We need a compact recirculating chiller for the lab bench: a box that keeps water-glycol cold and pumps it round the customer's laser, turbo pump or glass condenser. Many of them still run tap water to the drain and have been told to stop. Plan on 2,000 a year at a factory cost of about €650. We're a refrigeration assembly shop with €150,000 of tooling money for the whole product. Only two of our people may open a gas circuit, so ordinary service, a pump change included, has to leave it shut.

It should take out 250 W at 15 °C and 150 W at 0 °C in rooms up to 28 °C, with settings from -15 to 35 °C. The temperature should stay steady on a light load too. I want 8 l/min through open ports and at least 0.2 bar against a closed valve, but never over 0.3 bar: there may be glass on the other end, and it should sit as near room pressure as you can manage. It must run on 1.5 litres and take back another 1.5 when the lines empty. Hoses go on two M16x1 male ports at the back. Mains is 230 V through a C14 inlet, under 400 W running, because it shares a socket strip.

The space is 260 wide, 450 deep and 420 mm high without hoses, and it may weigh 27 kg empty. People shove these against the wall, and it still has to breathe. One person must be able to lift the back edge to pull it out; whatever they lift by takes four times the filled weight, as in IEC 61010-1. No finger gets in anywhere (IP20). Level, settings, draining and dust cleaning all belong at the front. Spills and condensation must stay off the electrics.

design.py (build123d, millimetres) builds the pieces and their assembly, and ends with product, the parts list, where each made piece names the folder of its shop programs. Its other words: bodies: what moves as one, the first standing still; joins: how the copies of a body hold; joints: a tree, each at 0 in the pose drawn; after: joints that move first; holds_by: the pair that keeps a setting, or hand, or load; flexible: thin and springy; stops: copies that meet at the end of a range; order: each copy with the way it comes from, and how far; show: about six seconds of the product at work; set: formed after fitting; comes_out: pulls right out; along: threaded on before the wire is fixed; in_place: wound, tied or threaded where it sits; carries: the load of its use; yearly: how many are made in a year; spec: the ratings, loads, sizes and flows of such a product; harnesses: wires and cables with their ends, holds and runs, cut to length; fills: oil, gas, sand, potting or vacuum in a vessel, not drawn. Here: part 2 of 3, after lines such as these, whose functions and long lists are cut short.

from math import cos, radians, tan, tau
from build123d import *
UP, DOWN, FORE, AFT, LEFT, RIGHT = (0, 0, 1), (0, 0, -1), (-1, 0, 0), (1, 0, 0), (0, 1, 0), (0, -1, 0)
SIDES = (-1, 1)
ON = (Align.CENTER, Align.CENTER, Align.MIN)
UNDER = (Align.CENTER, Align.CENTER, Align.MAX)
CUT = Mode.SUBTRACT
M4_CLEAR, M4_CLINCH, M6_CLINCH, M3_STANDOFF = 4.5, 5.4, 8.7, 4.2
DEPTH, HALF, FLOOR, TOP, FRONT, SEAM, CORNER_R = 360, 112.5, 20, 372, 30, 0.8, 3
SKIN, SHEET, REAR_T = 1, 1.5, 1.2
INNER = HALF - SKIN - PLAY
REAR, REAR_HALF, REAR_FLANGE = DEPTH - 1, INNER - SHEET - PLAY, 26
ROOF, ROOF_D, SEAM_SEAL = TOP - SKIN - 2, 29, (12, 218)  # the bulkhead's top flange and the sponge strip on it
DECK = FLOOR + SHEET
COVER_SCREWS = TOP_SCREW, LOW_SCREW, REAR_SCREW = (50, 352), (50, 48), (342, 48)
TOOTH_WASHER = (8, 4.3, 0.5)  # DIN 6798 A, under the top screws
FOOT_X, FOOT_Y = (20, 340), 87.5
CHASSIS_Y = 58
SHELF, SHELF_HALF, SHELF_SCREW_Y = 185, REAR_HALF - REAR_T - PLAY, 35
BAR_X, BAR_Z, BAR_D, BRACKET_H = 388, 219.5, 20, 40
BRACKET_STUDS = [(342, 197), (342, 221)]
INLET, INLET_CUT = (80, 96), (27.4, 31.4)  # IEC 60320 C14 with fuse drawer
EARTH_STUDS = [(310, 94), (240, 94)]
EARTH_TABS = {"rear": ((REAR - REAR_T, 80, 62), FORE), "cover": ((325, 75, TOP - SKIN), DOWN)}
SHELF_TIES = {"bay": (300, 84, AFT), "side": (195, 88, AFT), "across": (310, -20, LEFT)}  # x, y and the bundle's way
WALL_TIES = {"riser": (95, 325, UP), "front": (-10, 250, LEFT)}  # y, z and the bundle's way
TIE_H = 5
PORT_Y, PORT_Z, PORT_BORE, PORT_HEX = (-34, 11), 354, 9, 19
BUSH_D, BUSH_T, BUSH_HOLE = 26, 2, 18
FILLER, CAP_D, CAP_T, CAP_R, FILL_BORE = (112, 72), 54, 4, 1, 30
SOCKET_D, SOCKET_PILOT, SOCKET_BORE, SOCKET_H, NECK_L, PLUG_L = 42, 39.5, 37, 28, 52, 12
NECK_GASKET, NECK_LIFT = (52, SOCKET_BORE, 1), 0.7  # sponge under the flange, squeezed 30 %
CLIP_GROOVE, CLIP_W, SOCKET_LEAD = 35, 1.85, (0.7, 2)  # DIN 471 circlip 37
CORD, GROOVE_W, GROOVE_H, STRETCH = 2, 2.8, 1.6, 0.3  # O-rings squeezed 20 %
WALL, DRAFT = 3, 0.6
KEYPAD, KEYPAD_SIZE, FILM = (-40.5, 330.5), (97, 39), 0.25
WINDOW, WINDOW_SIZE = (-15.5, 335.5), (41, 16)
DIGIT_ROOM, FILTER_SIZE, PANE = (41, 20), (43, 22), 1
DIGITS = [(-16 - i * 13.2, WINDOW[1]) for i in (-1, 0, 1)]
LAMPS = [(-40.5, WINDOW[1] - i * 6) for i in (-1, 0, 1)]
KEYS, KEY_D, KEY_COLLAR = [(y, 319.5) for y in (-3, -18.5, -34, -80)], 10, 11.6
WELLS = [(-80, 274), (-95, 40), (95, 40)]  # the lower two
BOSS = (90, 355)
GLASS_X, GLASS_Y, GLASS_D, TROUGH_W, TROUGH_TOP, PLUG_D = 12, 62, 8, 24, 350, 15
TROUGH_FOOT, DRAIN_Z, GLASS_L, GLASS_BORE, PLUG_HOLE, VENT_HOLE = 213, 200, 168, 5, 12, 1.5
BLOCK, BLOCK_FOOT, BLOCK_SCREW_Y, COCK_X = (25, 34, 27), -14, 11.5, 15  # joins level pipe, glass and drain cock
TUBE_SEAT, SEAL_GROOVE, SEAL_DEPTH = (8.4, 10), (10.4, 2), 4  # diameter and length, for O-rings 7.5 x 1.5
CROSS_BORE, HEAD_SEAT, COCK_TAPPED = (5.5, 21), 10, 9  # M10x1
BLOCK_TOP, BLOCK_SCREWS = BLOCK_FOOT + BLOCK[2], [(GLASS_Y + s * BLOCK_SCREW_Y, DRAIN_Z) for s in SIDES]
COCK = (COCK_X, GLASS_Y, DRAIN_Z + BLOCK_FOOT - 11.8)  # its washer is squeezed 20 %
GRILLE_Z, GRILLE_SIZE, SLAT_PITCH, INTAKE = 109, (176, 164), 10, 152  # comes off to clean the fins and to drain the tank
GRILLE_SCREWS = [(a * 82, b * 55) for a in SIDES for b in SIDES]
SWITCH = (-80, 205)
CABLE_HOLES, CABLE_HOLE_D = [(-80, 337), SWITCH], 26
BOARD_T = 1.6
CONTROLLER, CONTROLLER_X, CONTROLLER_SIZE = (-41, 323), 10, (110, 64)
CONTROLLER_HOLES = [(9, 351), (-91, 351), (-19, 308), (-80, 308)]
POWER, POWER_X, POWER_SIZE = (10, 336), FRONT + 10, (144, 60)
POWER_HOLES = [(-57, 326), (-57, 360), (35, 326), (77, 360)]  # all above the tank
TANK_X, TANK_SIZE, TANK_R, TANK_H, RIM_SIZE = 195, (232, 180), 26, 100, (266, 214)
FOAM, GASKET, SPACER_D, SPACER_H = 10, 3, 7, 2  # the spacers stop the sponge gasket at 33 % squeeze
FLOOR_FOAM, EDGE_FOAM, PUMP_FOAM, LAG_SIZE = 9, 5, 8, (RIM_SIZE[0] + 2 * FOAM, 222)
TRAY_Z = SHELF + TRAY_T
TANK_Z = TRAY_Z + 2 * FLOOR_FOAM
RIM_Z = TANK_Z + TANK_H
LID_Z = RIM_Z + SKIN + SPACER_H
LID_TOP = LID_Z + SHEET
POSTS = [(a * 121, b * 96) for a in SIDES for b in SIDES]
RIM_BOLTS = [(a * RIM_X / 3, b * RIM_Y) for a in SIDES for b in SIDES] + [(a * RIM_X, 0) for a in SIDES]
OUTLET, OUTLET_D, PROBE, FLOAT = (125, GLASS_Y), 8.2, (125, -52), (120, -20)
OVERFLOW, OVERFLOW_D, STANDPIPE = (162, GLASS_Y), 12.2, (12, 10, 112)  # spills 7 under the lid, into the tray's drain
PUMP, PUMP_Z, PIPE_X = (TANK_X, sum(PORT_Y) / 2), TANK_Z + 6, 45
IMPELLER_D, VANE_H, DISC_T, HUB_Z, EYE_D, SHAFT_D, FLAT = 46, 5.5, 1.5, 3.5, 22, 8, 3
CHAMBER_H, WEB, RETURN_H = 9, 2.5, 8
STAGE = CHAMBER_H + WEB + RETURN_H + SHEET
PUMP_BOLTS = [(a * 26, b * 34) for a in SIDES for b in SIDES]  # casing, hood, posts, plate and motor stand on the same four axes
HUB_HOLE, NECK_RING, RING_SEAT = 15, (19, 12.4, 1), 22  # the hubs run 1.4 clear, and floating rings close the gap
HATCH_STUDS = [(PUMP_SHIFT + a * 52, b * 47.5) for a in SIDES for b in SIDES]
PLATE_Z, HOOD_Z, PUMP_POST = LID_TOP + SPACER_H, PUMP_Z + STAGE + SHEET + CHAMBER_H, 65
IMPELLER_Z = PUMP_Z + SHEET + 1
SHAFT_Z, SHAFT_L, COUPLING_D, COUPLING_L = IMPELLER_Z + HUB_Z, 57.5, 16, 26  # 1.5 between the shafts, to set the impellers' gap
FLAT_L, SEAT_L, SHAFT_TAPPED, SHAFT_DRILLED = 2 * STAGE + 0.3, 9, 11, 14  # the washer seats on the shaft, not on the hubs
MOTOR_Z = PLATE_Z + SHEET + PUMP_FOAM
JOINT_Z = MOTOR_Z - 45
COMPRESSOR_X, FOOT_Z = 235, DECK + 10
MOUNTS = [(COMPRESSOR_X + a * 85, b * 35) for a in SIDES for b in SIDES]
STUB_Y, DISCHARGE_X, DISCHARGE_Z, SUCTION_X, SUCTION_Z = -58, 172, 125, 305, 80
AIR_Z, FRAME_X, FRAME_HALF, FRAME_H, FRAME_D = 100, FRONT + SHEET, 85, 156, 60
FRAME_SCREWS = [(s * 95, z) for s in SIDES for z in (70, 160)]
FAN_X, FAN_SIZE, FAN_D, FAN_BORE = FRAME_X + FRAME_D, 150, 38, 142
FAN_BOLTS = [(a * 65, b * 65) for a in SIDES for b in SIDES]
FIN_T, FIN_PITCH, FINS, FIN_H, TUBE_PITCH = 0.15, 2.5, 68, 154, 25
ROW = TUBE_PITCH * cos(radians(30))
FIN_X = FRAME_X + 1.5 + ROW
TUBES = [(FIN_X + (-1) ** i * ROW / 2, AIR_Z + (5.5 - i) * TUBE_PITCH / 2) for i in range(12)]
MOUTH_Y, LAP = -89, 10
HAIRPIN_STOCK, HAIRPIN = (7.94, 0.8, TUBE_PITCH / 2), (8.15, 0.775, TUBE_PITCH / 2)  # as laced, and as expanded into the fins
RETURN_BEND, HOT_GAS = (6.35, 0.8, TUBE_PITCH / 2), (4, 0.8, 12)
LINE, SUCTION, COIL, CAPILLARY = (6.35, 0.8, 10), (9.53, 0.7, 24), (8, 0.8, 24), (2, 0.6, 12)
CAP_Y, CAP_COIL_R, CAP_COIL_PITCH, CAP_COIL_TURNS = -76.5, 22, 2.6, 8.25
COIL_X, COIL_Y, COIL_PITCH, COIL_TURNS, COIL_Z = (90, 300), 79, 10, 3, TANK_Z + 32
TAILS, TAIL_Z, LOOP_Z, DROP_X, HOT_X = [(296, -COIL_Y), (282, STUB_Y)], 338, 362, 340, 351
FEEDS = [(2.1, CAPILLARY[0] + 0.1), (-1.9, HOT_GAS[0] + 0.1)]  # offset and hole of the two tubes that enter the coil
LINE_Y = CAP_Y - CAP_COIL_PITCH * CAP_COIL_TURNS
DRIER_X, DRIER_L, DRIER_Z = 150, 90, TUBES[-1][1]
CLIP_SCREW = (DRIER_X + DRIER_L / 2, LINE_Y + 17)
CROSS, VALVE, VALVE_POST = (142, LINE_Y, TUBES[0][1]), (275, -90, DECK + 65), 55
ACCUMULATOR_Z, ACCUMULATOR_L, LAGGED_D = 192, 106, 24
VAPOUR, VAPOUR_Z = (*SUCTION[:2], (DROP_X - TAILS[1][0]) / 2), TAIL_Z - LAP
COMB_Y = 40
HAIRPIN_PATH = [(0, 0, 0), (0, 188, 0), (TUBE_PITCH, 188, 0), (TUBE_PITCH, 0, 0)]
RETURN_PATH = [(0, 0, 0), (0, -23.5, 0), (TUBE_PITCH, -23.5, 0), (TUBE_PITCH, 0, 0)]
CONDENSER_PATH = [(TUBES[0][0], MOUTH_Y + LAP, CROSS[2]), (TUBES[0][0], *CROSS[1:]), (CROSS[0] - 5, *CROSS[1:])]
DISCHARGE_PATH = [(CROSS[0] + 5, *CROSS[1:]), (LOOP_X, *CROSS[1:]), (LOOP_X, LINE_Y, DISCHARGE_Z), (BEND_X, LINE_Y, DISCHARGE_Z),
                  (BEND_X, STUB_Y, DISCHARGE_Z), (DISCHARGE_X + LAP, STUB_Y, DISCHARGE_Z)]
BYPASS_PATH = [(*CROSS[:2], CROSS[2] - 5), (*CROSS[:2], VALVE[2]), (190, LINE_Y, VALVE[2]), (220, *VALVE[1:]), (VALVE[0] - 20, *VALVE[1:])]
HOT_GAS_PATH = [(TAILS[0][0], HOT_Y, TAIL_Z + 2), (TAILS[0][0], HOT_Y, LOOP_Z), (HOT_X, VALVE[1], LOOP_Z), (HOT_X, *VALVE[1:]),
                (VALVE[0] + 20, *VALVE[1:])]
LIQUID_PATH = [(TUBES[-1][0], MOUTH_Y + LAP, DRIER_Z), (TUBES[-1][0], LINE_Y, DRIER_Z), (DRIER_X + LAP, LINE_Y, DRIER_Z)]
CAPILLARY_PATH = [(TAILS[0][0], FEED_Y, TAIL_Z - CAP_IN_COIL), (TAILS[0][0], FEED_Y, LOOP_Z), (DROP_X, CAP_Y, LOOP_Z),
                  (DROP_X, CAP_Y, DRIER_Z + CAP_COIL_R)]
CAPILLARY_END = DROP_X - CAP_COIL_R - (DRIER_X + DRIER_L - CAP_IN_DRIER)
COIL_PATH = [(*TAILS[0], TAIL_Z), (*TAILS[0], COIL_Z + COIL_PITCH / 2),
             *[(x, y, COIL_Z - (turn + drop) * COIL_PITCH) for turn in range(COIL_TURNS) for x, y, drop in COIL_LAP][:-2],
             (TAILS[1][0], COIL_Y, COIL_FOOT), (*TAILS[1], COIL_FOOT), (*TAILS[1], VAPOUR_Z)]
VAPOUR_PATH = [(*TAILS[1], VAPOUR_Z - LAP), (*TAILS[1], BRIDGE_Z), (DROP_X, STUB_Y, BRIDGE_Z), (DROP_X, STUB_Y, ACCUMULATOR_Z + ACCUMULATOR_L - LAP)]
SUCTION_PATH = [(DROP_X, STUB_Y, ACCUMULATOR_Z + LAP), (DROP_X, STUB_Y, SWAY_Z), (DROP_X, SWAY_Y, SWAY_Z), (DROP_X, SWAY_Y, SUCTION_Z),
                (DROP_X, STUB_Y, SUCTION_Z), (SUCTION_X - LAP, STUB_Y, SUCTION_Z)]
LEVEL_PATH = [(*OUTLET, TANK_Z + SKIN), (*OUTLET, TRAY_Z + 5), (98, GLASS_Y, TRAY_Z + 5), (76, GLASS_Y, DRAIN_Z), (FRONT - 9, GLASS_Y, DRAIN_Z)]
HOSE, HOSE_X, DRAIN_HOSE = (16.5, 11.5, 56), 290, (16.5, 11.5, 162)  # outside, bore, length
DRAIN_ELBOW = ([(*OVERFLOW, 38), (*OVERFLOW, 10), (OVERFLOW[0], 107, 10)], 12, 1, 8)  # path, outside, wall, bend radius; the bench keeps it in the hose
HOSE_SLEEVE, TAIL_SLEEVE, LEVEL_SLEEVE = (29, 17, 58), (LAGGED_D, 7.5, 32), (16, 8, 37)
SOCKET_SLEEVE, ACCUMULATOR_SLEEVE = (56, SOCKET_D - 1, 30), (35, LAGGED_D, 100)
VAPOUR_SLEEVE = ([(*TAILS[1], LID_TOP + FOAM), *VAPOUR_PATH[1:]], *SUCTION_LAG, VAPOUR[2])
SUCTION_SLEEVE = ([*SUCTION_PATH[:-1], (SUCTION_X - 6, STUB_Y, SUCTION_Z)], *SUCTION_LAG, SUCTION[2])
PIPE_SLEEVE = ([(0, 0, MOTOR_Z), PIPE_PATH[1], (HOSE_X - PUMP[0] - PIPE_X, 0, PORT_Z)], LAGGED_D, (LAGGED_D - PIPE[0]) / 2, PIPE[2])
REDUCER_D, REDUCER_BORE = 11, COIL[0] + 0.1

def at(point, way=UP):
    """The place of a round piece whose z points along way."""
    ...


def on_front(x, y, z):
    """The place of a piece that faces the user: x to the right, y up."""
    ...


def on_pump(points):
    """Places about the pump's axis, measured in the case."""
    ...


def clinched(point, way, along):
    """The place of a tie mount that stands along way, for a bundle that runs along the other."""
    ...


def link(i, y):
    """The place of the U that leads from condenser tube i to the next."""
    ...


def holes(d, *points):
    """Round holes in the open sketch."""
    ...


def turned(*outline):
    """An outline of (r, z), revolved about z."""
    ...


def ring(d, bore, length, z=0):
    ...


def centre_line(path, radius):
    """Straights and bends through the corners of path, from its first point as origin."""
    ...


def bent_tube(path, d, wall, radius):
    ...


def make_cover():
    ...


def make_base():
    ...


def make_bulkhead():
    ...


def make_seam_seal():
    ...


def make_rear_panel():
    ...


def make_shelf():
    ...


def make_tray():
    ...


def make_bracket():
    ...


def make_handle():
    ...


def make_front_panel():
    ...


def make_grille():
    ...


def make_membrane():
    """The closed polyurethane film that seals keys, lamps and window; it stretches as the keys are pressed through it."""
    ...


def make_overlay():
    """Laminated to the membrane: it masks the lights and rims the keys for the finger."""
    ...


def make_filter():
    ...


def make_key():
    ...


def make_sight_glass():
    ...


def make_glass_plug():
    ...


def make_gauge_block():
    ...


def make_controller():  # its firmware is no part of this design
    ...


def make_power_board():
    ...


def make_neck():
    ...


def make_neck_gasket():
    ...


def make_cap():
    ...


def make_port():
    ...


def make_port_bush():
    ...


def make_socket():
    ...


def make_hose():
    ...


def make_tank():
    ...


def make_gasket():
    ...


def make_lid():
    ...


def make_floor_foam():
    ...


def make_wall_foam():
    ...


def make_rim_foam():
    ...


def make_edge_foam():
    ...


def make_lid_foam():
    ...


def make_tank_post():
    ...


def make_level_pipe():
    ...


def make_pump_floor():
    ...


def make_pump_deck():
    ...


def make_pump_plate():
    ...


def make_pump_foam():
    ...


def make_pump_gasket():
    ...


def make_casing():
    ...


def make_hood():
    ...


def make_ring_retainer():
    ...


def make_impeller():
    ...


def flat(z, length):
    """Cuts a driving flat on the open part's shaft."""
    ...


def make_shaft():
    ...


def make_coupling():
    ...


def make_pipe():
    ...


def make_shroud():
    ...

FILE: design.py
def make_fin_pack():
    tubes, length = [(x - FIN_X, z - AIR_Z) for x, z in TUBES], (FINS - 1) * FIN_PITCH + FIN_T
    with BuildSketch() as air:
        Rectangle(2 * ROW, FIN_H - 2 * FIN_T)
        holes(HAIRPIN[0] + 2 * FIN_T, *tubes)
    with BuildPart() as pack:
        with BuildSketch():
            Rectangle(2 * ROW, FIN_H)
            holes(HAIRPIN[0], *tubes)
        extrude(amount=length)
        gap = extrude(air.sketch, amount=FIN_PITCH - FIN_T, mode=Mode.PRIVATE)
        with Locations(*[(0, 0, FIN_T + i * FIN_PITCH) for i in range(FINS - 1)]):
            add(gap, mode=CUT)
    return pack.part


def make_hairpin():
    return bent_tube(HAIRPIN_PATH, *HAIRPIN)


def make_return_bend():
    return bent_tube(RETURN_PATH, *RETURN_BEND)


def make_discharge_line():
    return bent_tube(DISCHARGE_PATH, *LINE)


def make_condenser_line():
    return bent_tube(CONDENSER_PATH, *LINE)


def make_bypass_line():
    return bent_tube(BYPASS_PATH, *LINE)


def make_hot_gas_line():
    return bent_tube(HOT_GAS_PATH, *HOT_GAS)


def make_vapour_line():
    return bent_tube(VAPOUR_PATH, *VAPOUR)


def make_liquid_line():
    return bent_tube(LIQUID_PATH, *LINE)


def make_suction_line():
    return bent_tube(SUCTION_PATH, *SUCTION)


def make_evaporator():
    return bent_tube(COIL_PATH, *COIL)


def make_capillary():
    d, wall, radius = CAPILLARY
    drop = centre_line(CAPILLARY_PATH, radius)
    arm, pitch = Vector(AFT) * CAP_COIL_R, Vector(RIGHT) * CAP_COIL_PITCH
    centre, end, way = drop @ 1 - arm, drop @ 1, Vector(DOWN) * tau * CAP_COIL_R + pitch
    with BuildPart() as capillary:
        with BuildLine():
            add(drop)
            for angle in range(45, int(360 * CAP_COIL_TURNS) + 1, 45):
                arc = TangentArc(end, centre + arm.rotate(Axis.Y, angle) + pitch * angle / 360, tangent=way)
                end, way = arc @ 1, arc % 1
            Line(end, end + Vector(FORE) * CAPILLARY_END)
        with BuildSketch():
            Circle(d / 2)
            Circle(d / 2 - wall, mode=CUT)
        sweep()
    return capillary.part


def make_reducer():
    r, bore = REDUCER_D / 2, REDUCER_BORE / 2
    with BuildPart() as reducer:
        add(turned((0, 0.6 * bore), (bore, 0), (bore, -LAP), (r, -LAP), (r, LAP), (0, LAP)))
        for y, d in FEEDS:
            with Locations((0, y, LAP)):
                Hole(d / 2, LAP)
    return reducer.part


def make_comb():
    foot = -(COIL_TURNS - 1) * COIL_PITCH - 7
    with BuildPart() as comb:
        with BuildSketch():
            with Locations((-1, foot)):
                Rectangle(15, LID_Z - COIL_Z - foot, align=Align.MIN)
            for turn in range(COIL_TURNS):
                SlotCenterPoint((-5, -turn * COIL_PITCH), (0, -turn * COIL_PITCH), COIL[0] + 0.1, mode=CUT)
        extrude(amount=SHEET)
    return comb.part


# Bought units

def make_compressor():
    feet = [(x - COMPRESSOR_X, y) for x, y in MOUNTS]
    stubs = [(DISCHARGE_X, STUB_Y, DISCHARGE_Z, AFT, LINE[0]), (SUCTION_X, STUB_Y, SUCTION_Z, FORE, SUCTION[0]),
             (SUCTION_X - 10, -STUB_Y, 65, FORE, LINE[0])]
    with BuildPart() as unit:
        with BuildSketch(Plane.XY.offset(1)):
            RectangleRounded(156, 140, 66)
        extrude(amount=146)
        fillet(unit.edges().group_by(Axis.Z)[-1], 36)
        fillet(unit.edges().group_by(Axis.Z)[0], 25)
        with BuildSketch():
            with Locations(*[(0, y) for _, y in feet[:2]]):
                SlotCenterToCenter(feet[-1][0] - feet[0][0], 24)
            holes(16, *feet)
        extrude(amount=2.5)
        with Locations((0, 70, 100)):
            Box(60, 44, 48)  # start relay and protector
        for x, y, z, way, d in stubs:
            with Locations(at((x - COMPRESSOR_X, y, z - FOOT_Z), way)):
                Cylinder(d / 2 + 0.9, 36, align=ON)
                Cylinder(d / 2 + 0.03, LAP + 4, align=ON, mode=CUT)
    return unit.part


def make_fan_frame():
    with BuildPart() as frame:
        with BuildSketch():
            RectangleRounded(FAN_SIZE, FAN_SIZE, 8)
            holes(M4_CLEAR, *FAN_BOLTS)
        extrude(amount=4)
        Cylinder(FAN_SIZE / 2 - 0.5, FAN_D, align=ON)
        with Locations((68, 38, FAN_D)):
            Box(12, 24, 14, align=UNDER)  # terminals
        Hole(FAN_BORE / 2)
        with BuildSketch(Plane.XY.offset(FAN_D)):
            Circle(28)
            Rectangle(FAN_BORE + 2, 6)
            Rectangle(6, FAN_BORE + 2)
        extrude(amount=-4)
        with Locations((0, 0, FAN_D)):
            Cylinder(8, 28, align=UNDER)
    return frame.part


def make_fan_rotor():
    with BuildPart() as rotor:
        Cylinder(28, 30, align=ON)
        with PolarLocations(45, 5), Locations(Location((0, 0, 15), (35, 0, 0))):
            Box(52, 44, 1.5)
        Cylinder(FAN_BORE / 2 - 2, 30, align=ON, mode=Mode.INTERSECT)
        with Locations((0, 0, 30)):
            Cylinder(8.05, 22.05, align=UNDER, mode=CUT)
    return rotor.part


def make_motor():
    with BuildPart() as motor:
        Cylinder(35, 46, align=ON)
        fillet(motor.edges().sort_by(Axis.Z)[-1], 5)
        with BuildSketch():
            RectangleRounded(64, 80, 5)
            holes(M4_CLEAR, *PUMP_BOLTS)
        extrude(amount=2.5)
        with Locations((-34, 0, 26)):
            Box(10, 24, 14)  # terminals
        Hole(SHAFT_D / 2 + 0.02, 30)
    return motor.part


def make_motor_shaft():
    with BuildPart() as shaft:
        Cylinder(SHAFT_D / 2 - 0.01, MOTOR_Z - JOINT_Z + 29.95, align=ON)
        flat(0, SEAT_L)
    return shaft.part


def make_drier():
    r, end = LINE[0] / 2 + 0.03, DRIER_L
    return turned((r, 0), (4, 0), (4, 12), (8, 20), (8, end - 20), (2, end - 10), (2, end), (1.03, end),
                  (1.03, end - 11), (7, end - 21), (7, 21), (r, 13))


def make_drier_clip():
    height, arm = DRIER_Z - DECK, CLIP_SCREW[1] - LINE_Y
    with BuildPart() as clip:
        with BuildSketch(Plane.YZ):
            Circle(height)
            with Locations((0, -height)):
                Rectangle(arm + 6, 3, align=Align.MIN)
            Circle(8, mode=CUT)
        extrude(amount=6, both=True)
        with Locations((0, arm)):
            Hole(M4_CLEAR / 2)
    return clip.part


def make_accumulator():
    r, tube, end = LAGGED_D / 2, SUCTION[0] / 2 + 0.05, ACCUMULATOR_L
    return turned((tube, 0), (5.6, 0), (5.6, 11), (r, 17), (r, end - 17), (5.6, end - 11), (5.6, end), (tube, end), (tube, end - 12),
                  (r - 0.8, end - 18), (r - 0.8, 18), (tube, 12), (tube, end - 24), (4, end - 24), (4, LAP), (tube, LAP))


def make_cross():
    with BuildPart() as cross, Locations(*[at((0, 0, 0), way) for way in (FORE, AFT, DOWN, LEFT)]):
        Box(9, 9, 9)
        Cylinder(4.1, 13, align=ON)
        Box(4.5, 4.5, 4.5, mode=CUT)
        add(turned((0, 0), (2.2, 0), (2.2, 5), (LINE[0] / 2 + 0.05, 5), (LINE[0] / 2 + 0.05, 13), (0, 13)), mode=CUT)
    return cross.part


def make_bypass_valve():
    foot = DECK + VALVE_POST - VALVE[2]
    with BuildPart() as valve:
        Box(24, 16, -2 * foot)
        with Locations((0, 0, -foot)):
            Box(28, 28, 30, align=ON)  # coil
        fillet(valve.edges().filter_by(Axis.Z).group_by(Axis.Z)[-1], 4)
        for s, d in zip(SIDES, (LINE[0], HOT_GAS[0])):
            with Locations(at((s * 30, 0, 0), (s, 0, 0))):
                Cylinder(d / 2 + 0.9, 20, align=UNDER)
                Hole(d / 2 + 0.05, LAP + 2)
        with Locations(at((0, 0, foot), DOWN)):
            Hole(2, 7.5)
    return valve.part


def make_valve_post():
    with BuildPart() as post:
        add(nut(4, 7, VALVE_POST))
        add(ring(4, 0, VALVE_POST - 4, 10))
    return post.part


def make_cock():
    with BuildPart() as cock:
        Box(14, 16, 22)
        add(turned((0, 18), (5, 18), (5, 0), (4, 0), (4, -22), (4.5, -22), (3.6, -28), (0, -28)))
        with Locations((-8.5, -6.5, 4), (-8.5, 4, -6.5)):
            Box(3, 2, 2)  # stops
        Hole(2.75)
        with Locations(at((5, 0, 0), FORE)):
            add(turned((0, 0), (5, 0), (5, 10), (2.5, 10), (2.5, 12), (0, 12)), mode=CUT)
    return cock.part


def make_cock_plug():
    with BuildPart() as plug:
        with Locations(at((5, 0, 0), FORE)):
            add(turned((0, 0), (5, 0), (5, 10), (2.45, 10), (2.45, 13), (0, 13)))
        with Locations(at((0, 0, 0), LEFT)):
            Hole(2.75)
        with BuildSketch(Plane.YZ.offset(-7.5)):
            SlotCenterPoint((-8, 0), (0, 0), 6)
        extrude(amount=-4)
    return plug.part


def cable_tie(length, width):
    """A tie drawn round a bundle of that section."""
    with BuildPart() as tie:
        with BuildSketch():
            SlotOverall(length + 2, width + 2)
            with Locations((length / 2 + 2, 0)):
                Rectangle(4, 4)
            SlotOverall(length, width, mode=CUT)
        extrude(amount=1.25, both=True)
    return tie.part


def make_tie_mount():
    with BuildPart() as mount:
        Box(10, 8, TIE_H, align=ON)
        Cylinder(M4_CLINCH / 2, 1.4, align=UNDER)
        with Locations((0, 0, TIE_H / 2)):
            Box(6, 8, 2, mode=CUT)
    return mount.part


def make_inlet():
    with BuildPart() as inlet:
        Box(32, 35, 2.5, align=ON)
        fillet(inlet.edges().filter_by(Axis.Z), 1.5)
        Box(INLET_CUT[0] - 0.2, INLET_CUT[1] - 0.2, 22, align=UNDER)
        with BuildSketch(Plane.XZ), Locations((0, -REAR_T - 3)):  # snap barbs
            Trapezoid(INLET_CUT[0] + 1.2, 6, 84, rotation=180)
        extrude(amount=4, both=True)
        with BuildSketch(Plane.XY.offset(2.5)):
            Polygon((-12.2, -3), (12.2, -3), (12.2, 8.5), (7.5, 13.3), (-7.5, 13.3), (-12.2, 8.5), align=None)
        extrude(amount=-17, mode=CUT)
        with Locations((-7, 3.2, -14.5), (7, 3.2, -14.5), (0, 7.2, -14.5)):
            Box(2, 4, 14, align=ON)
        with BuildSketch(Plane.XY.offset(2.5)), Locations((0, -10)):  # fuse drawer
            Rectangle(26, 10)
            Rectangle(25, 9, mode=CUT)
        extrude(amount=-1, mode=CUT)
    return inlet.part


def make_switch():
    with BuildPart() as switch:
        Box(21, 15, 2, align=ON)
        Box(19, 12.7, 11, align=UNDER)
        with Locations((-3.5, 0), (3.5, 0)):
            Box(0.8, 4.8, 17.1, align=UNDER)
        with BuildSketch(Plane.XZ):
            Polygon((-8.3, 2), (8.3, 2), (8.3, 5.1), (-8.3, 3), align=None)
        extrude(amount=5, both=True)
    return switch.part


def make_digit():
    with BuildPart() as digit:
        Box(12.5, 19, 8, align=ON)
        with BuildSketch(Plane.XY.offset(8)):
            with Locations(*[(i, i * 6.5) for i in (-1, 0, 1)]):
                SlotOverall(5, 1.3)
            with Locations(*[(a * 3.4 + b * 0.5, b * 3.25) for a in SIDES for b in SIDES]):
                SlotOverall(5.4, 1.3, rotation=81)
        extrude(amount=-0.2, mode=CUT)
    return digit.part


def make_key_switch():
    with BuildPart() as switch:
        Box(6, 6, 3.5, align=ON)
        with Locations((0, 0, 1.7)):
            add(turned((0, 0), (2.3, 0), (2.3, 1.3), (1.8, 1.3), (1.8, 2), (0, 2)), mode=CUT)
    return switch.part


def make_foot():
    with BuildPart() as foot:
        Cone(14.5, 16, FLOOR, align=ON)
        fillet(foot.edges().sort_by(Axis.Z)[0], 2.5)
        with Locations(at((0, 0, 0), DOWN)):
            CounterBoreHole(M4_CLEAR / 2, 5.5, FLOOR - 5)
    return foot.part


def make_gland():
    with BuildPart() as gland:
        add(turned((2, -8), (6, -8), (6, 5.5), (8.3, 5.5), (8.3, 16), (6, 22), (2, 22)))
        add(nut(4, 15, 3.5))
    return gland.part


def make_circlip():
    with BuildPart() as clip:
        add(ring(CLIP_GROOVE + 8, CLIP_GROOVE, 1.75))
        Box(CLIP_GROOVE, 4, 4, align=(Align.MIN, Align.CENTER, Align.CENTER), mode=CUT)
    return clip.part


def make_earth_tab():
    with BuildPart() as tab:
        Cylinder(4, 0.8, align=ON)
        Box(6.3, 0.8, 10, align=ON)
    return tab.part


def make_tooth_washer():
    with BuildPart() as washer:
        add(ring(*TOOTH_WASHER))
        with PolarLocations(TOOTH_WASHER[0] / 2, 11):
            Box(2, 0.5, 2, mode=CUT)
    return washer.part


def screw(d, length, head, height):
    """A pan head with a cross recess."""
    with BuildPart() as pan:
        Cylinder(head / 2, height, align=ON)
        fillet(pan.edges().sort_by(Axis.Z)[-1], 0.55 * height)
        Cylinder(d / 2, length, align=UNDER)
        for plane in (Plane.XZ, Plane.YZ):
            with BuildSketch(plane):
                Polygon((0, 0.2 * height), (0.55 * d, height), (-0.55 * d, height), align=None)
            extrude(amount=d / 9, both=True, mode=CUT)
    return pan.part


def socket_screw(d, length, key, head=0):
    with BuildPart() as bolt:
        Cylinder(d / 2, length, align=UNDER)
        if head:
            Cylinder(head / 2, d, align=ON)
        with BuildSketch(bolt.faces().sort_by(Axis.Z)[-1]):
            RegularPolygon(key / 2, 6, major_radius=False)
        extrude(amount=-d / 2, mode=CUT)
    return bolt.part


def nut(d, flats, height, insert=0):
    with BuildPart() as hexagon:
        with BuildSketch():
            RegularPolygon(flats / 2, 6, major_radius=False)
        extrude(amount=height)
        Cylinder(flats / 2 - 0.3, height + insert, align=ON)
        Hole(d / 2)
    return hexagon.part


def clinch_nut(d, shank, body, height):
    return turned((d / 2, -0.9), (shank / 2, -0.9), (shank / 2, 0), (body / 2, 0), (body / 2, height), (d / 2, height))


def o_ring(bore):
    with BuildPart() as seal:
        Torus((bore - STRETCH + CORD) / 2 - GROOVE_H, CORD / 2)
    return seal.part


if __name__ == "__main__":
    m4x6, m4x8, m4x10, m4x12, m4x16, m4x20, m4x45 = (screw(4, length, 8, 3.1) for length in (6, 8, 10, 12, 16, 20, 45))
    m3x6, m5x12, tapping = screw(3, 6, 5.6, 2.4), screw(5, 12, 9.5, 3.7), screw(2.9, 6.5, 5.5, 2.4)
    m6x25, set_screw = socket_screw(6, 25, 5, head=10), socket_screw(4, 5, 2)
    m4_nut, m5_nut, lock_nut, port_nut = nut(4, 7, 3.2), nut(5, 8, 4.7, insert=1.5), nut(4, 7, 3.2, insert=1.8), nut(14, 21, 7)
    clinch, big_clinch = clinch_nut(4, M4_CLINCH, 7.9, 2), clinch_nut(6, M6_CLINCH, 11, 4)
    grommet = turned((4.5, 0), (11, 0), (11, 10), (8, 10), (8, 12.5), (9.5, 12.5), (8, 17), (4.5, 17))
    bushing = turned((11, -1.5), (14.5, -1.5), (14.5, 0), (13, 0), (13, SHEET), (14.5, SHEET), (13, 3.5), (11, 3.5))
    well_plug = turned((0, 1.4), (4, 1.1), (5.6, 0.4), (5.6, 0), (4.95, 0), (4.9, -4), (4.5, -5), (3.6, -5), (3.6, 0), (0, 0))
    tray_outlet = turned((5, 1.5), (11, 1.5), (11, 0), (6.45, 0), (6.45, -4), (6, -4), (6, -15), (6.4, -15), (5.6, -20), (5, -20))
    float_switch = turned((0, 12), (6, 12), (6, 0), (9, 0), (9, -4), (4, -4), (4, -52), (12, -52), (12, -72), (4, -72), (4, -78), (0, -78))
    pressure_switch = turned((0, 0), (3.175, 0), (3.175, 22), (7, 22), (7, 28), (10, 28), (10, 56), (0, 56))
    lamp = turned((0, 0), (2.2, 0), (2.2, 5), (1.5, 5), (1.5, 8), (1.1, 8.9), (0, 9.3))
    probe = turned((0, 0), (2, 0), (2, 120), (3, 120), (3, 130), (0, 130))
    v_ring = turned((3.6, -3), (6, -3), (6, -1.4), (4.6, -1.3), (6, 0), (5.8, 0.4), (3.6, -0.9))
    stem = turned((0, 2), (2.2, 2), (2.2, 3), (1.75, 3), (1.75, 7), (0, 7))
    valve = turned((0, 0), (3.175, 0), (3.175, 30), (5.5, 30), (5.5, 36), (6.5, 36), (6.5, 46), (0, 46))
    foot, bracket, port, bush, hose, pipe = make_foot(), make_bracket(), make_port(), make_port_bush(), make_hose(), make_pipe()
    key, key_switch, digit, floor_foam = make_key(), make_key_switch(), make_digit(), make_floor_foam()
    impeller, hairpin, return_bend, comb = make_impeller(), make_hairpin(), make_return_bend(), make_comb()
    tie_mount, tank_post, pipe_foam, spacer = make_tie_mount(), make_tank_post(), bent_tube(*PIPE_SLEEVE), ring(SPACER_D, 4.3, SPACER_H)
    feet = [(x, s * FOOT_Y) for x in FOOT_X for s in SIDES]
    flange_ys = [s * y for y in (FOOT_Y, CHASSIS_Y) for s in SIDES]
    assembly = Compound(children=[
        Location((0, 0, TOP)) * make_cover(),  # Cover-1
        Location((0, 0, FLOOR)) * make_base(),  # Base-1
        Location((FRONT, 0, 0)) * make_bulkhead(),  # Bulkhead-1
        Location((REAR, 0, 0)) * make_rear_panel(),  # Rear panel-1
        Location((0, 0, SHELF)) * make_shelf(),  # Shelf-1
        *[Location((BAR_X, y, BAR_Z), (90, 0, 0)) * bracket for y in (-REAR_HALF, REAR_HALF + SHEET)],  # Handle bracket
        at((BAR_X, 0, BAR_Z), LEFT) * make_handle(),  # Handle bar-1
        *[at((BAR_X, s * (REAR_HALF + SHEET), BAR_Z), (0, s, 0)) * m5x12 for s in SIDES],  # Handle screw
        *[at((x, s * (REAR_HALF + SHEET), z), (0, -s, 0)) * ring(5, 0, 12) for s in SIDES for x, z in BRACKET_STUDS],  # Bracket stud
        *[at((x, s * (SHELF_HALF - SHEET), z), (0, -s, 0)) * m5_nut for s in SIDES for x, z in BRACKET_STUDS],  # Bracket nut
        *[at((x, s * (HALF + washer), z), (0, s, 0)) * m4x6 for s in SIDES
          for (x, z), washer in zip(COVER_SCREWS, (TOOTH_WASHER[2], 0, 0))],  # Cover screw
        *[at((TOP_SCREW[0], s * HALF, TOP_SCREW[1]), (0, s, 0)) * make_tooth_washer() for s in SIDES],  # Tooth washer
        *[at((x, y, 0)) * foot for x, y in feet],  # Foot
        *[at((x, y, FLOOR - 5), DOWN) * m4x12 for x, y in feet],  # Foot screw
        *[at((x, s * CHASSIS_Y, FLOOR), DOWN) * m4x8 for x in FOOT_X for s in SIDES],  # Base screw
        *[at((FRONT, y, z), FORE) * m4x8 for y, z in FRAME_SCREWS],  # Condenser screw
        *[at((FRONT, s * SHELF_SCREW_Y, SHELF + 11), FORE) * m4x8 for s in SIDES],  # Shelf screw
        *[at((LOW_SCREW[0], s * (INNER - SHEET), LOW_SCREW[1]), (0, -s, 0)) * clinch for s in SIDES],  # Base nut
        *[at((TOP_SCREW[0], s * (INNER - SHEET), TOP_SCREW[1]), (0, -s, 0)) * clinch for s in SIDES],  # Bulkhead nut
        *[at((FOOT_X[0], y, DECK + SHEET)) * clinch for y in flange_ys],  # Bulkhead nut
        *[at((FRAME_X, y, z), AFT) * clinch for y, z in WELLS[:1] + BLOCK_SCREWS],  # Bulkhead nut
        *[at((REAR_SCREW[0], s * (REAR_HALF - REAR_T), REAR_SCREW[1]), (0, -s, 0)) * clinch for s in SIDES],  # Rear nut
        *[at((FOOT_X[1], y, DECK + REAR_T)) * clinch for y in flange_ys],  # Rear nut
        *[at((FRAME_X + SHEET, s * SHELF_SCREW_Y, SHELF + 11), AFT) * clinch for s in SIDES],  # Shelf nut
        *[at((FRAME_X + SKIN, y, z), AFT) * clinch for y, z in FRAME_SCREWS + WELLS[1:]],  # Shroud nut
        *[at((FAN_X - SKIN, y, AIR_Z + z), FORE) * clinch for y, z in FAN_BOLTS],  # Shroud nut
        *[clinched((x, y, SHELF - SHEET), DOWN, way) * tie_mount for x, y, way in SHELF_TIES.values()],  # Tie mount
        *[clinched((FRAME_X, y, z), AFT, way) * tie_mount for y, z, way in WALL_TIES.values()],  # Tie mount
        at((FRONT - 0.5, 0, ROOF - 0.5)) * make_seam_seal(),  # Seam seal-1

        Location((0, 0, 0)) * make_front_panel(),  # Front panel-1
        *[at((FRONT - WALL, y, z), FORE) * m4x10 for y, z in WELLS],  # Front screw
        *[at((0, y, z), FORE) * well_plug for y, z in WELLS],  # Blanking plug
        at((FRAME_X, *BOSS), AFT) * screw(4.2, 13, 8, 3.5),  # Boss screw-1
        on_front(WALL / 2, 0, GRILLE_Z) * make_grille(),  # Grille-1
        *[at((WALL / 2, y, GRILLE_Z + z), FORE) * ring(4, 3, -4) for y, z in GRILLE_SCREWS],  # Grille insert
        *[at((0, y, GRILLE_Z + z), FORE) * m3x6 for y, z in GRILLE_SCREWS],  # Grille screw
        Plane.YZ.location * Location((*KEYPAD, FILM)) * make_membrane(),  # Membrane-1
        Plane.YZ.location * Location((*KEYPAD, 0)) * make_overlay(),  # Overlay-1
        on_front(2 * FILM + PANE, *WINDOW) * make_filter(),  # Display window-1
        on_front(CONTROLLER_X + BOARD_T, *CONTROLLER) * make_controller(),  # Controller board-1
        *[at((CONTROLLER_X + BOARD_T, y, z), AFT) * tapping for y, z in CONTROLLER_HOLES],  # Controller screw
        *[on_front(CONTROLLER_X, y, z) * digit for y, z in DIGITS],  # LED digit
        on_front(CONTROLLER_X, *LAMPS[0]) * lamp,  # Heating LED-1
        on_front(CONTROLLER_X, *LAMPS[1]) * lamp,  # Cooling LED-1
        on_front(CONTROLLER_X, *LAMPS[2]) * lamp,  # Pump LED-1
        *[on_front(CONTROLLER_X, y, z) * key_switch for y, z in KEYS],  # Key switch
        *[on_front(CONTROLLER_X, y, z) * stem for y, z in KEYS],  # Key stem
        *[on_front(CONTROLLER_X - 4, y, z) * key for y, z in KEYS],  # Key
        on_front(0, *SWITCH) * make_switch(),  # Mains switch-1
        at((GLASS_X, GLASS_Y, DRAIN_Z + BLOCK_TOP - TUBE_SEAT[1])) * make_sight_glass(),  # Sight glass-1
        at((GLASS_X, GLASS_Y, TOP)) * make_glass_plug(),  # Glass plug-1
        at((GLASS_X, GLASS_Y, DRAIN_Z)) * make_gauge_block(),  # Gauge block-1
        at((GLASS_X, GLASS_Y, DRAIN_Z + BLOCK_TOP - SEAL_DEPTH)) * Torus(4.5, 0.75),  # Block O-ring-1
        at((FRONT - SEAL_DEPTH, GLASS_Y, DRAIN_Z), AFT) * Torus(4.5, 0.75),  # Block O-ring-2
        *[at((FRONT - BLOCK[0] + HEAD_SEAT, y, z), FORE) * m4x20 for y, z in BLOCK_SCREWS],  # Block screw
        at((*COCK[:2], DRAIN_Z + BLOCK_FOOT - 0.9)) * ring(14, 10, 1),  # Cock washer-1
        at(COCK) * make_cock(),  # Drain cock-1
        at(COCK) * make_cock_plug(),  # Cock plug-1

        Plane.YZ.location * Location((*POWER, POWER_X)) * make_power_board(),  # Power board-1
        *[at((FRONT, y, z), AFT) * ring(M3_STANDOFF, 3, POWER_X - FRONT) for y, z in POWER_HOLES],  # Board standoff
        *[at((POWER_X + BOARD_T, y, z), AFT) * m3x6 for y, z in POWER_HOLES],  # Board screw
        *[at((FRONT, y, z), AFT) * bushing for y, z in CABLE_HOLES],  # Cable grommet
        Plane.YZ.location * Location((*INLET, REAR)) * make_inlet(),  # Mains inlet-1
        *[at((x, y, FLOOR)) * ring(4, 0, 12) for x, y in EARTH_STUDS],  # Earth stud
        *[at((x, y, DECK)) * m4_nut for x, y in EARTH_STUDS],  # Earth nut
        *[at((x, y, DECK + 4.2)) * lock_nut for x, y in EARTH_STUDS],  # Earth lock nut
        *[at(*place) * make_earth_tab() for place in EARTH_TABS.values()],  # Earth tab

        at((*FILLER, TOP)) * make_neck(),  # Filler neck-1
        at((*FILLER, TOP + (NECK_LIFT - NECK_GASKET[2]) / 2)) * make_neck_gasket(),  # Neck gasket-1
        at((*FILLER, TOP - SKIN - CLIP_W)) * make_circlip(),  # Neck circlip-1
        at((*FILLER, TOP + CAP_T)) * make_cap(),  # Filler cap-1
        at((*FILLER, TOP + 5 - NECK_L)) * o_ring(SOCKET_BORE),  # Neck O-ring-1
        at((*FILLER, TOP + CAP_T + 5 - PLUG_L)) * o_ring(FILL_BORE),  # Cap O-ring-1
        at((*FILLER, LID_TOP)) * make_socket(),  # Filler socket-1
        *[Location((REAR + BUSH_T, y, PORT_Z), (0, 90, 0)) * port for y in PORT_Y],  # Port
        *[at((x, y, PORT_Z), way) * bush for x, way in ((REAR, AFT), (REAR - REAR_T, FORE)) for y in PORT_Y],  # Port bush
        *[on_front(REAR - REAR_T - BUSH_T, y, PORT_Z) * port_nut for y in PORT_Y],  # Port nut
        *[at((HOSE_X, y, PORT_Z), AFT) * hose for y in PORT_Y],  # Hose
        *[at((HOSE_X + x, y, PORT_Z), AFT) * ring(17.4, 16, 7) for y in PORT_Y for x in (5, 47)],  # Hose clamp

        at((TANK_X, 0, TANK_Z)) * make_tank(),  # Tank-1
        at((TANK_X, 0, LID_Z - (SPACER_H + GASKET) / 2)) * make_gasket(),  # Tank gasket-1
        *[at((TANK_X + x, y, LID_Z), DOWN) * spacer for x, y in POSTS + RIM_BOLTS],  # Gasket spacer
        at((TANK_X, 0, LID_Z)) * make_lid(),  # Tank lid-1
        at(LEVEL_PATH[0]) * make_level_pipe(),  # Level pipe-1
        at((*OVERFLOW, TRAY_Z + 2)) * ring(*STANDPIPE),  # Overflow pipe-1
        at((0, 0, SHELF)) * make_tray(),  # Drip tray-1
        at((*OVERFLOW, SHELF)) * tray_outlet,  # Tray outlet-1
        at((*OVERFLOW, SHELF - 5), DOWN) * ring(*DRAIN_HOSE),  # Drain hose-1
        at(DRAIN_ELBOW[0][0]) * bent_tube(*DRAIN_ELBOW),  # Drain elbow-1
        at((*OVERFLOW, SHELF - 7), DOWN) * ring(17.4, 16, 7),  # Hose clamp
        *[at((TANK_X + x, y, TRAY_Z)) * tank_post for x, y in POSTS],  # Tank post
        *[at((TANK_X + x, y, z), way) * m4x16 for z, way in ((LID_TOP, UP), (SHELF - SHEET, DOWN)) for x, y in POSTS],  # Post screw
        *[at((TANK_X + x, y, LID_TOP)) * m4x12 for x, y in RIM_BOLTS],  # Lid screw
        *[at((TANK_X + x, y, RIM_Z), DOWN) * lock_nut for x, y in RIM_BOLTS],  # Lid nut
        at((*PROBE, LID_TOP - 0.1)) * ring(16, 12, 1),  # Gland washer-1
        at((*PROBE, LID_TOP + 0.8)) * make_gland(),  # Probe gland-1
        at((*PROBE, LID_Z), DOWN) * nut(12, 18, 6),  # Gland nut-1
        at((*PROBE, TANK_Z + 8)) * probe,  # Probe-1
        at((*FLOAT, LID_Z - 0.8)) * float_switch,  # Float switch-1
        at((*FLOAT, LID_Z - 0.9)) * ring(16, 12, 1),  # Gland washer-2
        at((*FLOAT, LID_TOP)) * nut(12, 18, 6),  # Gland nut-2

        *[at((TANK_X, 0, TRAY_Z + z)) * floor_foam for z in (0, FLOOR_FOAM)],  # Floor foam
        at((TANK_X, 0, TANK_Z)) * make_wall_foam(),  # Wall foam-1
        at((TANK_X, 0, RIM_Z - FOAM)) * make_rim_foam(),  # Rim foam-1
        at((TANK_X, 0, RIM_Z)) * make_edge_foam(),  # Edge foam-1
        at((TANK_X, 0, LID_TOP)) * make_lid_foam(),  # Lid foam-1
        at((*PUMP, PLATE_Z + SHEET)) * make_pump_foam(),  # Pump foam-1
        at((*FILLER, LID_TOP + FOAM)) * ring(*SOCKET_SLEEVE),  # Socket foam-1
        at((*TAILS[0], LID_TOP + FOAM)) * ring(*TAIL_SLEEVE),  # Tail foam-1
        at((FRAME_X + 0.5, GLASS_Y, DRAIN_Z), AFT) * ring(*LEVEL_SLEEVE),  # Level foam-1
        *[at((PUMP[0] + PIPE_X, y, MOTOR_Z)) * pipe_foam for y in PORT_Y],  # Pipe foam
        *[at((HOSE_X, y, PORT_Z), AFT) * ring(*HOSE_SLEEVE) for y in PORT_Y],  # Hose foam
        at(VAPOUR_SLEEVE[0][0]) * bent_tube(*VAPOUR_SLEEVE),  # Vapour foam-1
        at((DROP_X, STUB_Y, RIM_Z - FOAM), DOWN) * ring(*ACCUMULATOR_SLEEVE),  # Accumulator foam-1
        at(SUCTION_PATH[0]) * bent_tube(*SUCTION_SLEEVE),  # Suction foam-1

        at((*PUMP, PUMP_Z)) * make_pump_floor(),  # Pump floor-1
        at((*PUMP, PUMP_Z + SHEET + CHAMBER_H)) * make_casing(),  # Pump casing-1
        at((*PUMP, PUMP_Z + STAGE)) * make_pump_deck(),  # Pump deck-1
        *[at((x, y, PUMP_Z), DOWN) * m4x45 for x, y in on_pump(PUMP_BOLTS)],  # Casing screw
        at((*PUMP, HOOD_Z)) * make_hood(),  # Pump hood-1
        *[at((*PUMP, z)) * ring(*NECK_RING) for z in (HOOD_Z - STAGE, HOOD_Z + WEB / 2)],  # Neck ring
        at((*PUMP, HOOD_Z + WEB)) * make_ring_retainer(),  # Ring retainer-1
        *[at((x, y, PLATE_Z - PUMP_POST)) * nut(4, 7, PUMP_POST) for x, y in on_pump(PUMP_BOLTS)],  # Pump post
        at((*PUMP, PLATE_Z)) * make_pump_plate(),  # Pump plate-1
        at((*PUMP, PLATE_Z - (SPACER_H + GASKET) / 2)) * make_pump_gasket(),  # Pump gasket-1
        *[at((x, y, LID_TOP)) * ring(4, 0, 10) for x, y in on_pump(HATCH_STUDS)],  # Pump stud
        *[at((x, y, LID_TOP)) * spacer for x, y in on_pump(HATCH_STUDS)],  # Gasket spacer
        *[at((x, y, PLATE_Z + SHEET)) * lock_nut for x, y in on_pump(HATCH_STUDS)],  # Pump nut
        *[at((PUMP[0] + PIPE_X, y, PUMP_Z + STAGE)) * pipe for y in PORT_Y],  # Pump pipe
        *[at((*PUMP, IMPELLER_Z + z)) * impeller for z in (0, STAGE)],  # Impeller
        at((*PUMP, SHAFT_Z)) * make_shaft(),  # Pump shaft-1
        at((*PUMP, IMPELLER_Z + HUB_Z), DOWN) * ring(12, 4.3, 1),  # Impeller washer-1
        at((*PUMP, IMPELLER_Z + HUB_Z - 1), DOWN) * m4x10,  # Impeller screw-1
        at((*PUMP, JOINT_Z)) * make_coupling(),  # Coupling-1
        *[at((PUMP[0] - FLAT - 5, PUMP[1], JOINT_Z + s * COUPLING_L / 4), FORE) * set_screw for s in SIDES],  # Set screw
        at((*PUMP, PLATE_Z)) * v_ring,  # Shaft seal-1
        at((*PUMP, MOTOR_Z)) * make_motor(),  # Pump motor-1
        at((*PUMP, JOINT_Z)) * make_motor_shaft(),  # Motor shaft-1
        *[at((x, y, MOTOR_Z), DOWN) * ring(8, 4.3, PUMP_FOAM) for x, y in on_pump(PUMP_BOLTS)],  # Motor standoff
        *[at((x, y, MOTOR_Z + 2.5)) * m4x20 for x, y in on_pump(PUMP_BOLTS)],  # Motor screw

        at((COMPRESSOR_X, 0, FOOT_Z)) * make_compressor(),  # Compressor-1
        at((SUCTION_X - 10 - LAP, -STUB_Y, 65), AFT) * valve,  # Charging valve-1
        *[at((x, y, DECK)) * grommet for x, y in MOUNTS],  # Mount grommet
        *[at((x, y, DECK)) * ring(9, 6.6, 17) for x, y in MOUNTS],  # Mount sleeve
        *[at((x, y, DECK + 17)) * ring(18, 6.4, 1.6) for x, y in MOUNTS],  # Mount washer
        *[at((x, y, DECK + 18.6)) * m6x25 for x, y in MOUNTS],  # Mount screw
        *[at((x, y, FLOOR), DOWN) * big_clinch for x, y in MOUNTS],  # Mount nut
        at((FRAME_X, 0, AIR_Z)) * make_shroud(),  # Shroud-1
        Location((FIN_X, ((FINS - 1) * FIN_PITCH + FIN_T) / 2, AIR_Z), (90, 0, 0)) * make_fin_pack(),  # Fin pack-1
        *[link(i, MOUTH_Y) * hairpin for i in range(0, len(TUBES), 2)],  # Hairpin
        *[link(i, MOUTH_Y + LAP) * return_bend for i in range(1, len(TUBES) - 1, 2)],  # Return bend
        Plane.YZ.location * Location((0, AIR_Z, FAN_X)) * make_fan_frame(),  # Fan-1
        at((FAN_X + 2, 0, AIR_Z), AFT) * make_fan_rotor(),  # Fan rotor-1
        *[at((FAN_X + 4, y, AIR_Z + z), AFT) * m4x10 for y, z in FAN_BOLTS],  # Fan screw
        at(DISCHARGE_PATH[0]) * make_discharge_line(),  # Discharge line-1
        at(CROSS) * make_cross(),  # Discharge cross-1
        at(CONDENSER_PATH[0]) * make_condenser_line(),  # Condenser line-1
        at(CROSS, LEFT) * Pos(Z=5) * pressure_switch,  # Pressure switch-1
        at(BYPASS_PATH[0]) * make_bypass_line(),  # Bypass line-1
        at(VALVE) * make_bypass_valve(),  # Bypass valve-1
        at((*VALVE[:2], DECK)) * make_valve_post(),  # Valve post-1
        at((*VALVE[:2], FLOOR), DOWN) * m4x8,  # Base screw
        at(HOT_GAS_PATH[0]) * make_hot_gas_line(),  # Hot gas line-1
        at(LIQUID_PATH[0]) * make_liquid_line(),  # Liquid line-1
        at((DRIER_X, LINE_Y, DRIER_Z), AFT) * make_drier(),  # Filter-drier-1
        at((CLIP_SCREW[0], LINE_Y, DRIER_Z)) * make_drier_clip(),  # Drier clip-1
        at((*CLIP_SCREW, FLOOR), DOWN) * m4x12,  # Clip screw-1
        at((*CLIP_SCREW, DECK + 3)) * lock_nut,  # Clip nut-1
        at(CAPILLARY_PATH[0]) * make_capillary(),  # Capillary-1
        *[Location((DROP_X - CAP_COIL_R, (CAP_Y + LINE_Y) / 2 + s * CAP_COIL_PITCH / 4, DRIER_Z + CAP_COIL_R), (0, 225 - s * 90, 0))
          * Location((CAP_COIL_R, 0, 0), 90) * cable_tie(20.3, 2.1) for s in SIDES],  # Coil tie
        Location((DROP_X, STUB_Y - 1, ACCUMULATOR_Z + 30), 90) * cable_tie(37, 33),  # Capillary tie-1
        at((*TAILS[0], TAIL_Z)) * make_reducer(),  # Reducer-1
        at(COIL_PATH[0]) * make_evaporator(),  # Evaporator-1
        *[Location((COIL_X[0], s * COMB_Y + SHEET / 2, COIL_Z), (90, 0, 0)) * comb for s in SIDES],  # Coil spacer
        at(SUCTION_PATH[0]) * make_suction_line(),  # Suction line-1
        at(VAPOUR_PATH[0]) * make_vapour_line(),  # Vapour line-1
        at((DROP_X, STUB_Y, ACCUMULATOR_Z)) * make_accumulator(),  # Accumulator-1
    ])


def each(name, first, last=None):
    """The names of copies first to last, or 1 to first."""
    return [f"{name}-{i}" for i in (range(first, last + 1) if last else range(1, first + 1))]


def joined(copies, other, how):
    return [[copy, other, how] for copy in copies]


def put(copies, way=None, travel=30):
    step = {"put": [copies] if isinstance(copies, str) else copies}
    return {**step, "from": way, "travel": travel} if way else step


def lead(copies, *moves):
    return {**put(copies), "path": moves}


def slit(*copies):
    """Foam that is slit with a knife, opened round what it lags, and glued shut."""
    return [{"put": [copy], "in_place": "opened"} for copy in copies]


def sleeved(foam, tube):
    """Foam tube that is pushed on over the open end of a line."""
    return {"put": [foam], "along": tube}


def group(name, *steps):
    return {"group": name, "steps": steps}


def spades(copy, point, out):
    return {"on": copy, "by": "spade 4.8", "at": point, "out": out, "row": LEFT, "pitch": 7}


def made(material, finish, *names):
    return {name: {"folder": name.lower().replace(" ", "_"), "material": material, "finish": finish} for name in names}


def thread(male, d, pitch, z0, z1):
    return {"male": male, "d": d, "pitch": pitch, "from": [0, 0, z0], "to": [0, 0, z1]}


def bought(what, *names, **more):
    return {name: {"bought": what, **more} for name in names}


STAINLESS = {"material": "stainless steel 316", "finish": "stainless steel"}
HARD = {"material": "stainless steel 420", "finish": "stainless steel"}  # hardened, to clinch into 304
BLACK_RUBBER = {"material": "rubber EPDM", "finish": "black rubber"}
GREY = "#4b535f plastic"
FAN = "axial fan 150 x 150 x 38, 230 V 28 W, 300 m3/h, with thermal cut-out"
MOTOR = "EC motor 230 V 45 W, 0.1 Nm at 2800 rpm, with built-in drive and thermal cut-out, stainless shaft 8 with flat"
PLUG_COCK = "plug cock DN 5, M10x1 male to hose nozzle 8"
TACT = "tactile switch 6 x 6 x 7, 3.2 N"
LEDS = ["Heating LED-1", "Cooling LED-1", "Pump LED-1"]
LIVE, NEUTRAL, EARTH, SWITCHED = "0.75 mm2 brown", "0.75 mm2 blue", "0.75 mm2 green-yellow", "0.75 mm2 black"

product = {
    "name": "Benchtop recirculating chiller",
    "yearly": 2000,
    "pieces": {
        **made("stainless steel 304", "brushed stainless steel", "Cover", "Rear panel", "Handle bracket"),
        **made("galvanised steel DX51D", "zinc steel", "Base", "Bulkhead", "Shelf", "Shroud"),
        **made("stainless steel 304", "stainless steel", "Tank", "Tank lid", "Filler socket", "Level pipe", "Pump floor", "Pump deck",
               "Ring retainer", "Pump plate", "Pump pipe", "Overflow pipe", "Evaporator", "Coil spacer", "Port", "Pump shaft", "Coupling"),
        **made("copper", "copper", "Return bend", "Discharge line", "Condenser line", "Liquid line", "Capillary", "Reducer", "Bypass line",
               "Hot gas line", "Vapour line", "Suction line"),
        "Hairpin": {"folder": "hairpin", "material": "copper", "finish": "copper", "set": True},
        **made("aluminium 6061-T6", "anodised aluminium", "Handle bar"),
        **made("aluminium 1050-H14", "aluminium", "Fin pack"),
        **made("ABS V0", GREY, "Front panel", "Grille"),
        **made("ABS V0", "black plastic", "Drip tray"),
        **made("PTFE", "white plastic", "Neck ring"),
        "Membrane": {"folder": "membrane", "material": "rubber PU", "finish": "clear", "flexible": True},
        **made("silicone", "#6478d2 rubber", "Key"),
        **made("PET", "#7d8186 plastic", "Overlay"),
        **made("PC", "clear green", "Display window"),
        **made("acetal (POM)", "black plastic", "Filler neck", "Filler cap", "Port bush", "Tank post", "Gauge block"),
        **made("PPS-GF40", "black plastic", "Pump casing", "Pump hood", "Impeller"),
        **made("TPE", "#a4a6a6 plastic", "Glass plug"),
        **made("borosilicate glass 3.3", "clear", "Sight glass"),
        **made("rubber EPDM", "black rubber", "Hose", "Drain hose"),
        # Closed-cell EPDM
        **made("foam", "black rubber", "Tank gasket", "Pump gasket", "Neck gasket", "Seam seal", "Floor foam", "Wall foam", "Rim foam", "Edge foam",
               "Lid foam", "Pump foam", "Socket foam", "Tail foam", "Level foam", "Pipe foam", "Hose foam", "Vapour foam", "Accumulator foam",
               "Suction foam"),
        **made("FR4", "green plastic", "Controller board", "Power board"),
        **bought("ISO7045 M4x6", "Cover screw", **STAINLESS),
        **bought("ISO7045 M4x8", "Base screw", "Condenser screw", "Shelf screw", **STAINLESS),
        **bought("ISO7045 M4x10", "Front screw", "Impeller screw", "Fan screw", **STAINLESS),
        **bought("ISO7045 M4x12", "Foot screw", "Lid screw", "Clip screw", **STAINLESS),
        **bought("ISO7045 M4x16", "Post screw", **STAINLESS),
        **bought("ISO7045 M4x20", "Motor screw", "Block screw", **STAINLESS),
        **bought("ISO7045 M4x45", "Casing screw", **STAINLESS),
        **bought("ISO7045 M3x6", "Board screw", "Grille screw"),
        **bought("INSERT M3x4", "Grille insert"),
        **bought("ISO7045 M5x12", "Handle screw"),
        **bought("ISO4762 M6x25", "Mount screw"),
        **bought("ISO4026 M4x5", "Set screw", **STAINLESS),
        **bought("TAPPING 2.9x6.5", "Controller screw"),
        **bought("TAPPING 4.2x13", "Boss screw"),
        **bought("CLINCH M4", "Base nut", "Bulkhead nut", "Shelf nut", "Shroud nut"),
        **bought("CLINCH M4", "Rear nut", **HARD),
        **bought("CLINCH M6", "Mount nut"),
        **bought("STUD M5x12", "Bracket stud", **HARD),
        **bought("STUD M4x12", "Earth stud"),
        **bought("STANDOFF M3x10", "Board standoff"),
        **bought("weld stud ISO 13918 PT M4 x 10", "Pump stud", **STAINLESS, threads=[thread(True, 4, 0.7, 0, 10)]),
        **bought("insulating spacer 8 x 4.3 x 8", "Motor standoff", material="PPS-GF40", finish="black plastic"),
        **bought("self-clinching cable tie mount", "Tie mount", material="steel", finish="zinc steel"),
        **bought("cable tie 100 x 2.5", "Coil tie", material="PA6", finish="white plastic", flexible=True),
        **bought("cable tie 160 x 2.5", "Capillary tie", material="PA6", finish="white plastic", flexible=True),
        **bought("P-clip 16", "Drier clip", **STAINLESS),
        **bought("flanged drain spigot for a 12 hose", "Tray outlet", material="ABS", finish="black plastic"),
        **bought("ribbed elbow for a 12 hose", "Drain elbow", material="PP", finish="black plastic"),
        **bought("weld-on earth tab 6.3", "Earth tab", **STAINLESS),
        **bought("spacer sleeve 7 x 4.3 x 2", "Gasket spacer", **STAINLESS),
        **bought("ISO4032 M4", "Earth nut"),
        **bought("ISO7040 M5", "Bracket nut"),
        **bought("ISO10511 M4", "Lid nut", "Pump nut", "Clip nut", "Earth lock nut", **STAINLESS),
        **bought("ISO4035 M14x1", "Port nut", **STAINLESS),  # a fine-pitch nut of that outline
        **bought("ISO4035 M12x1.5", "Gland nut", **STAINLESS),
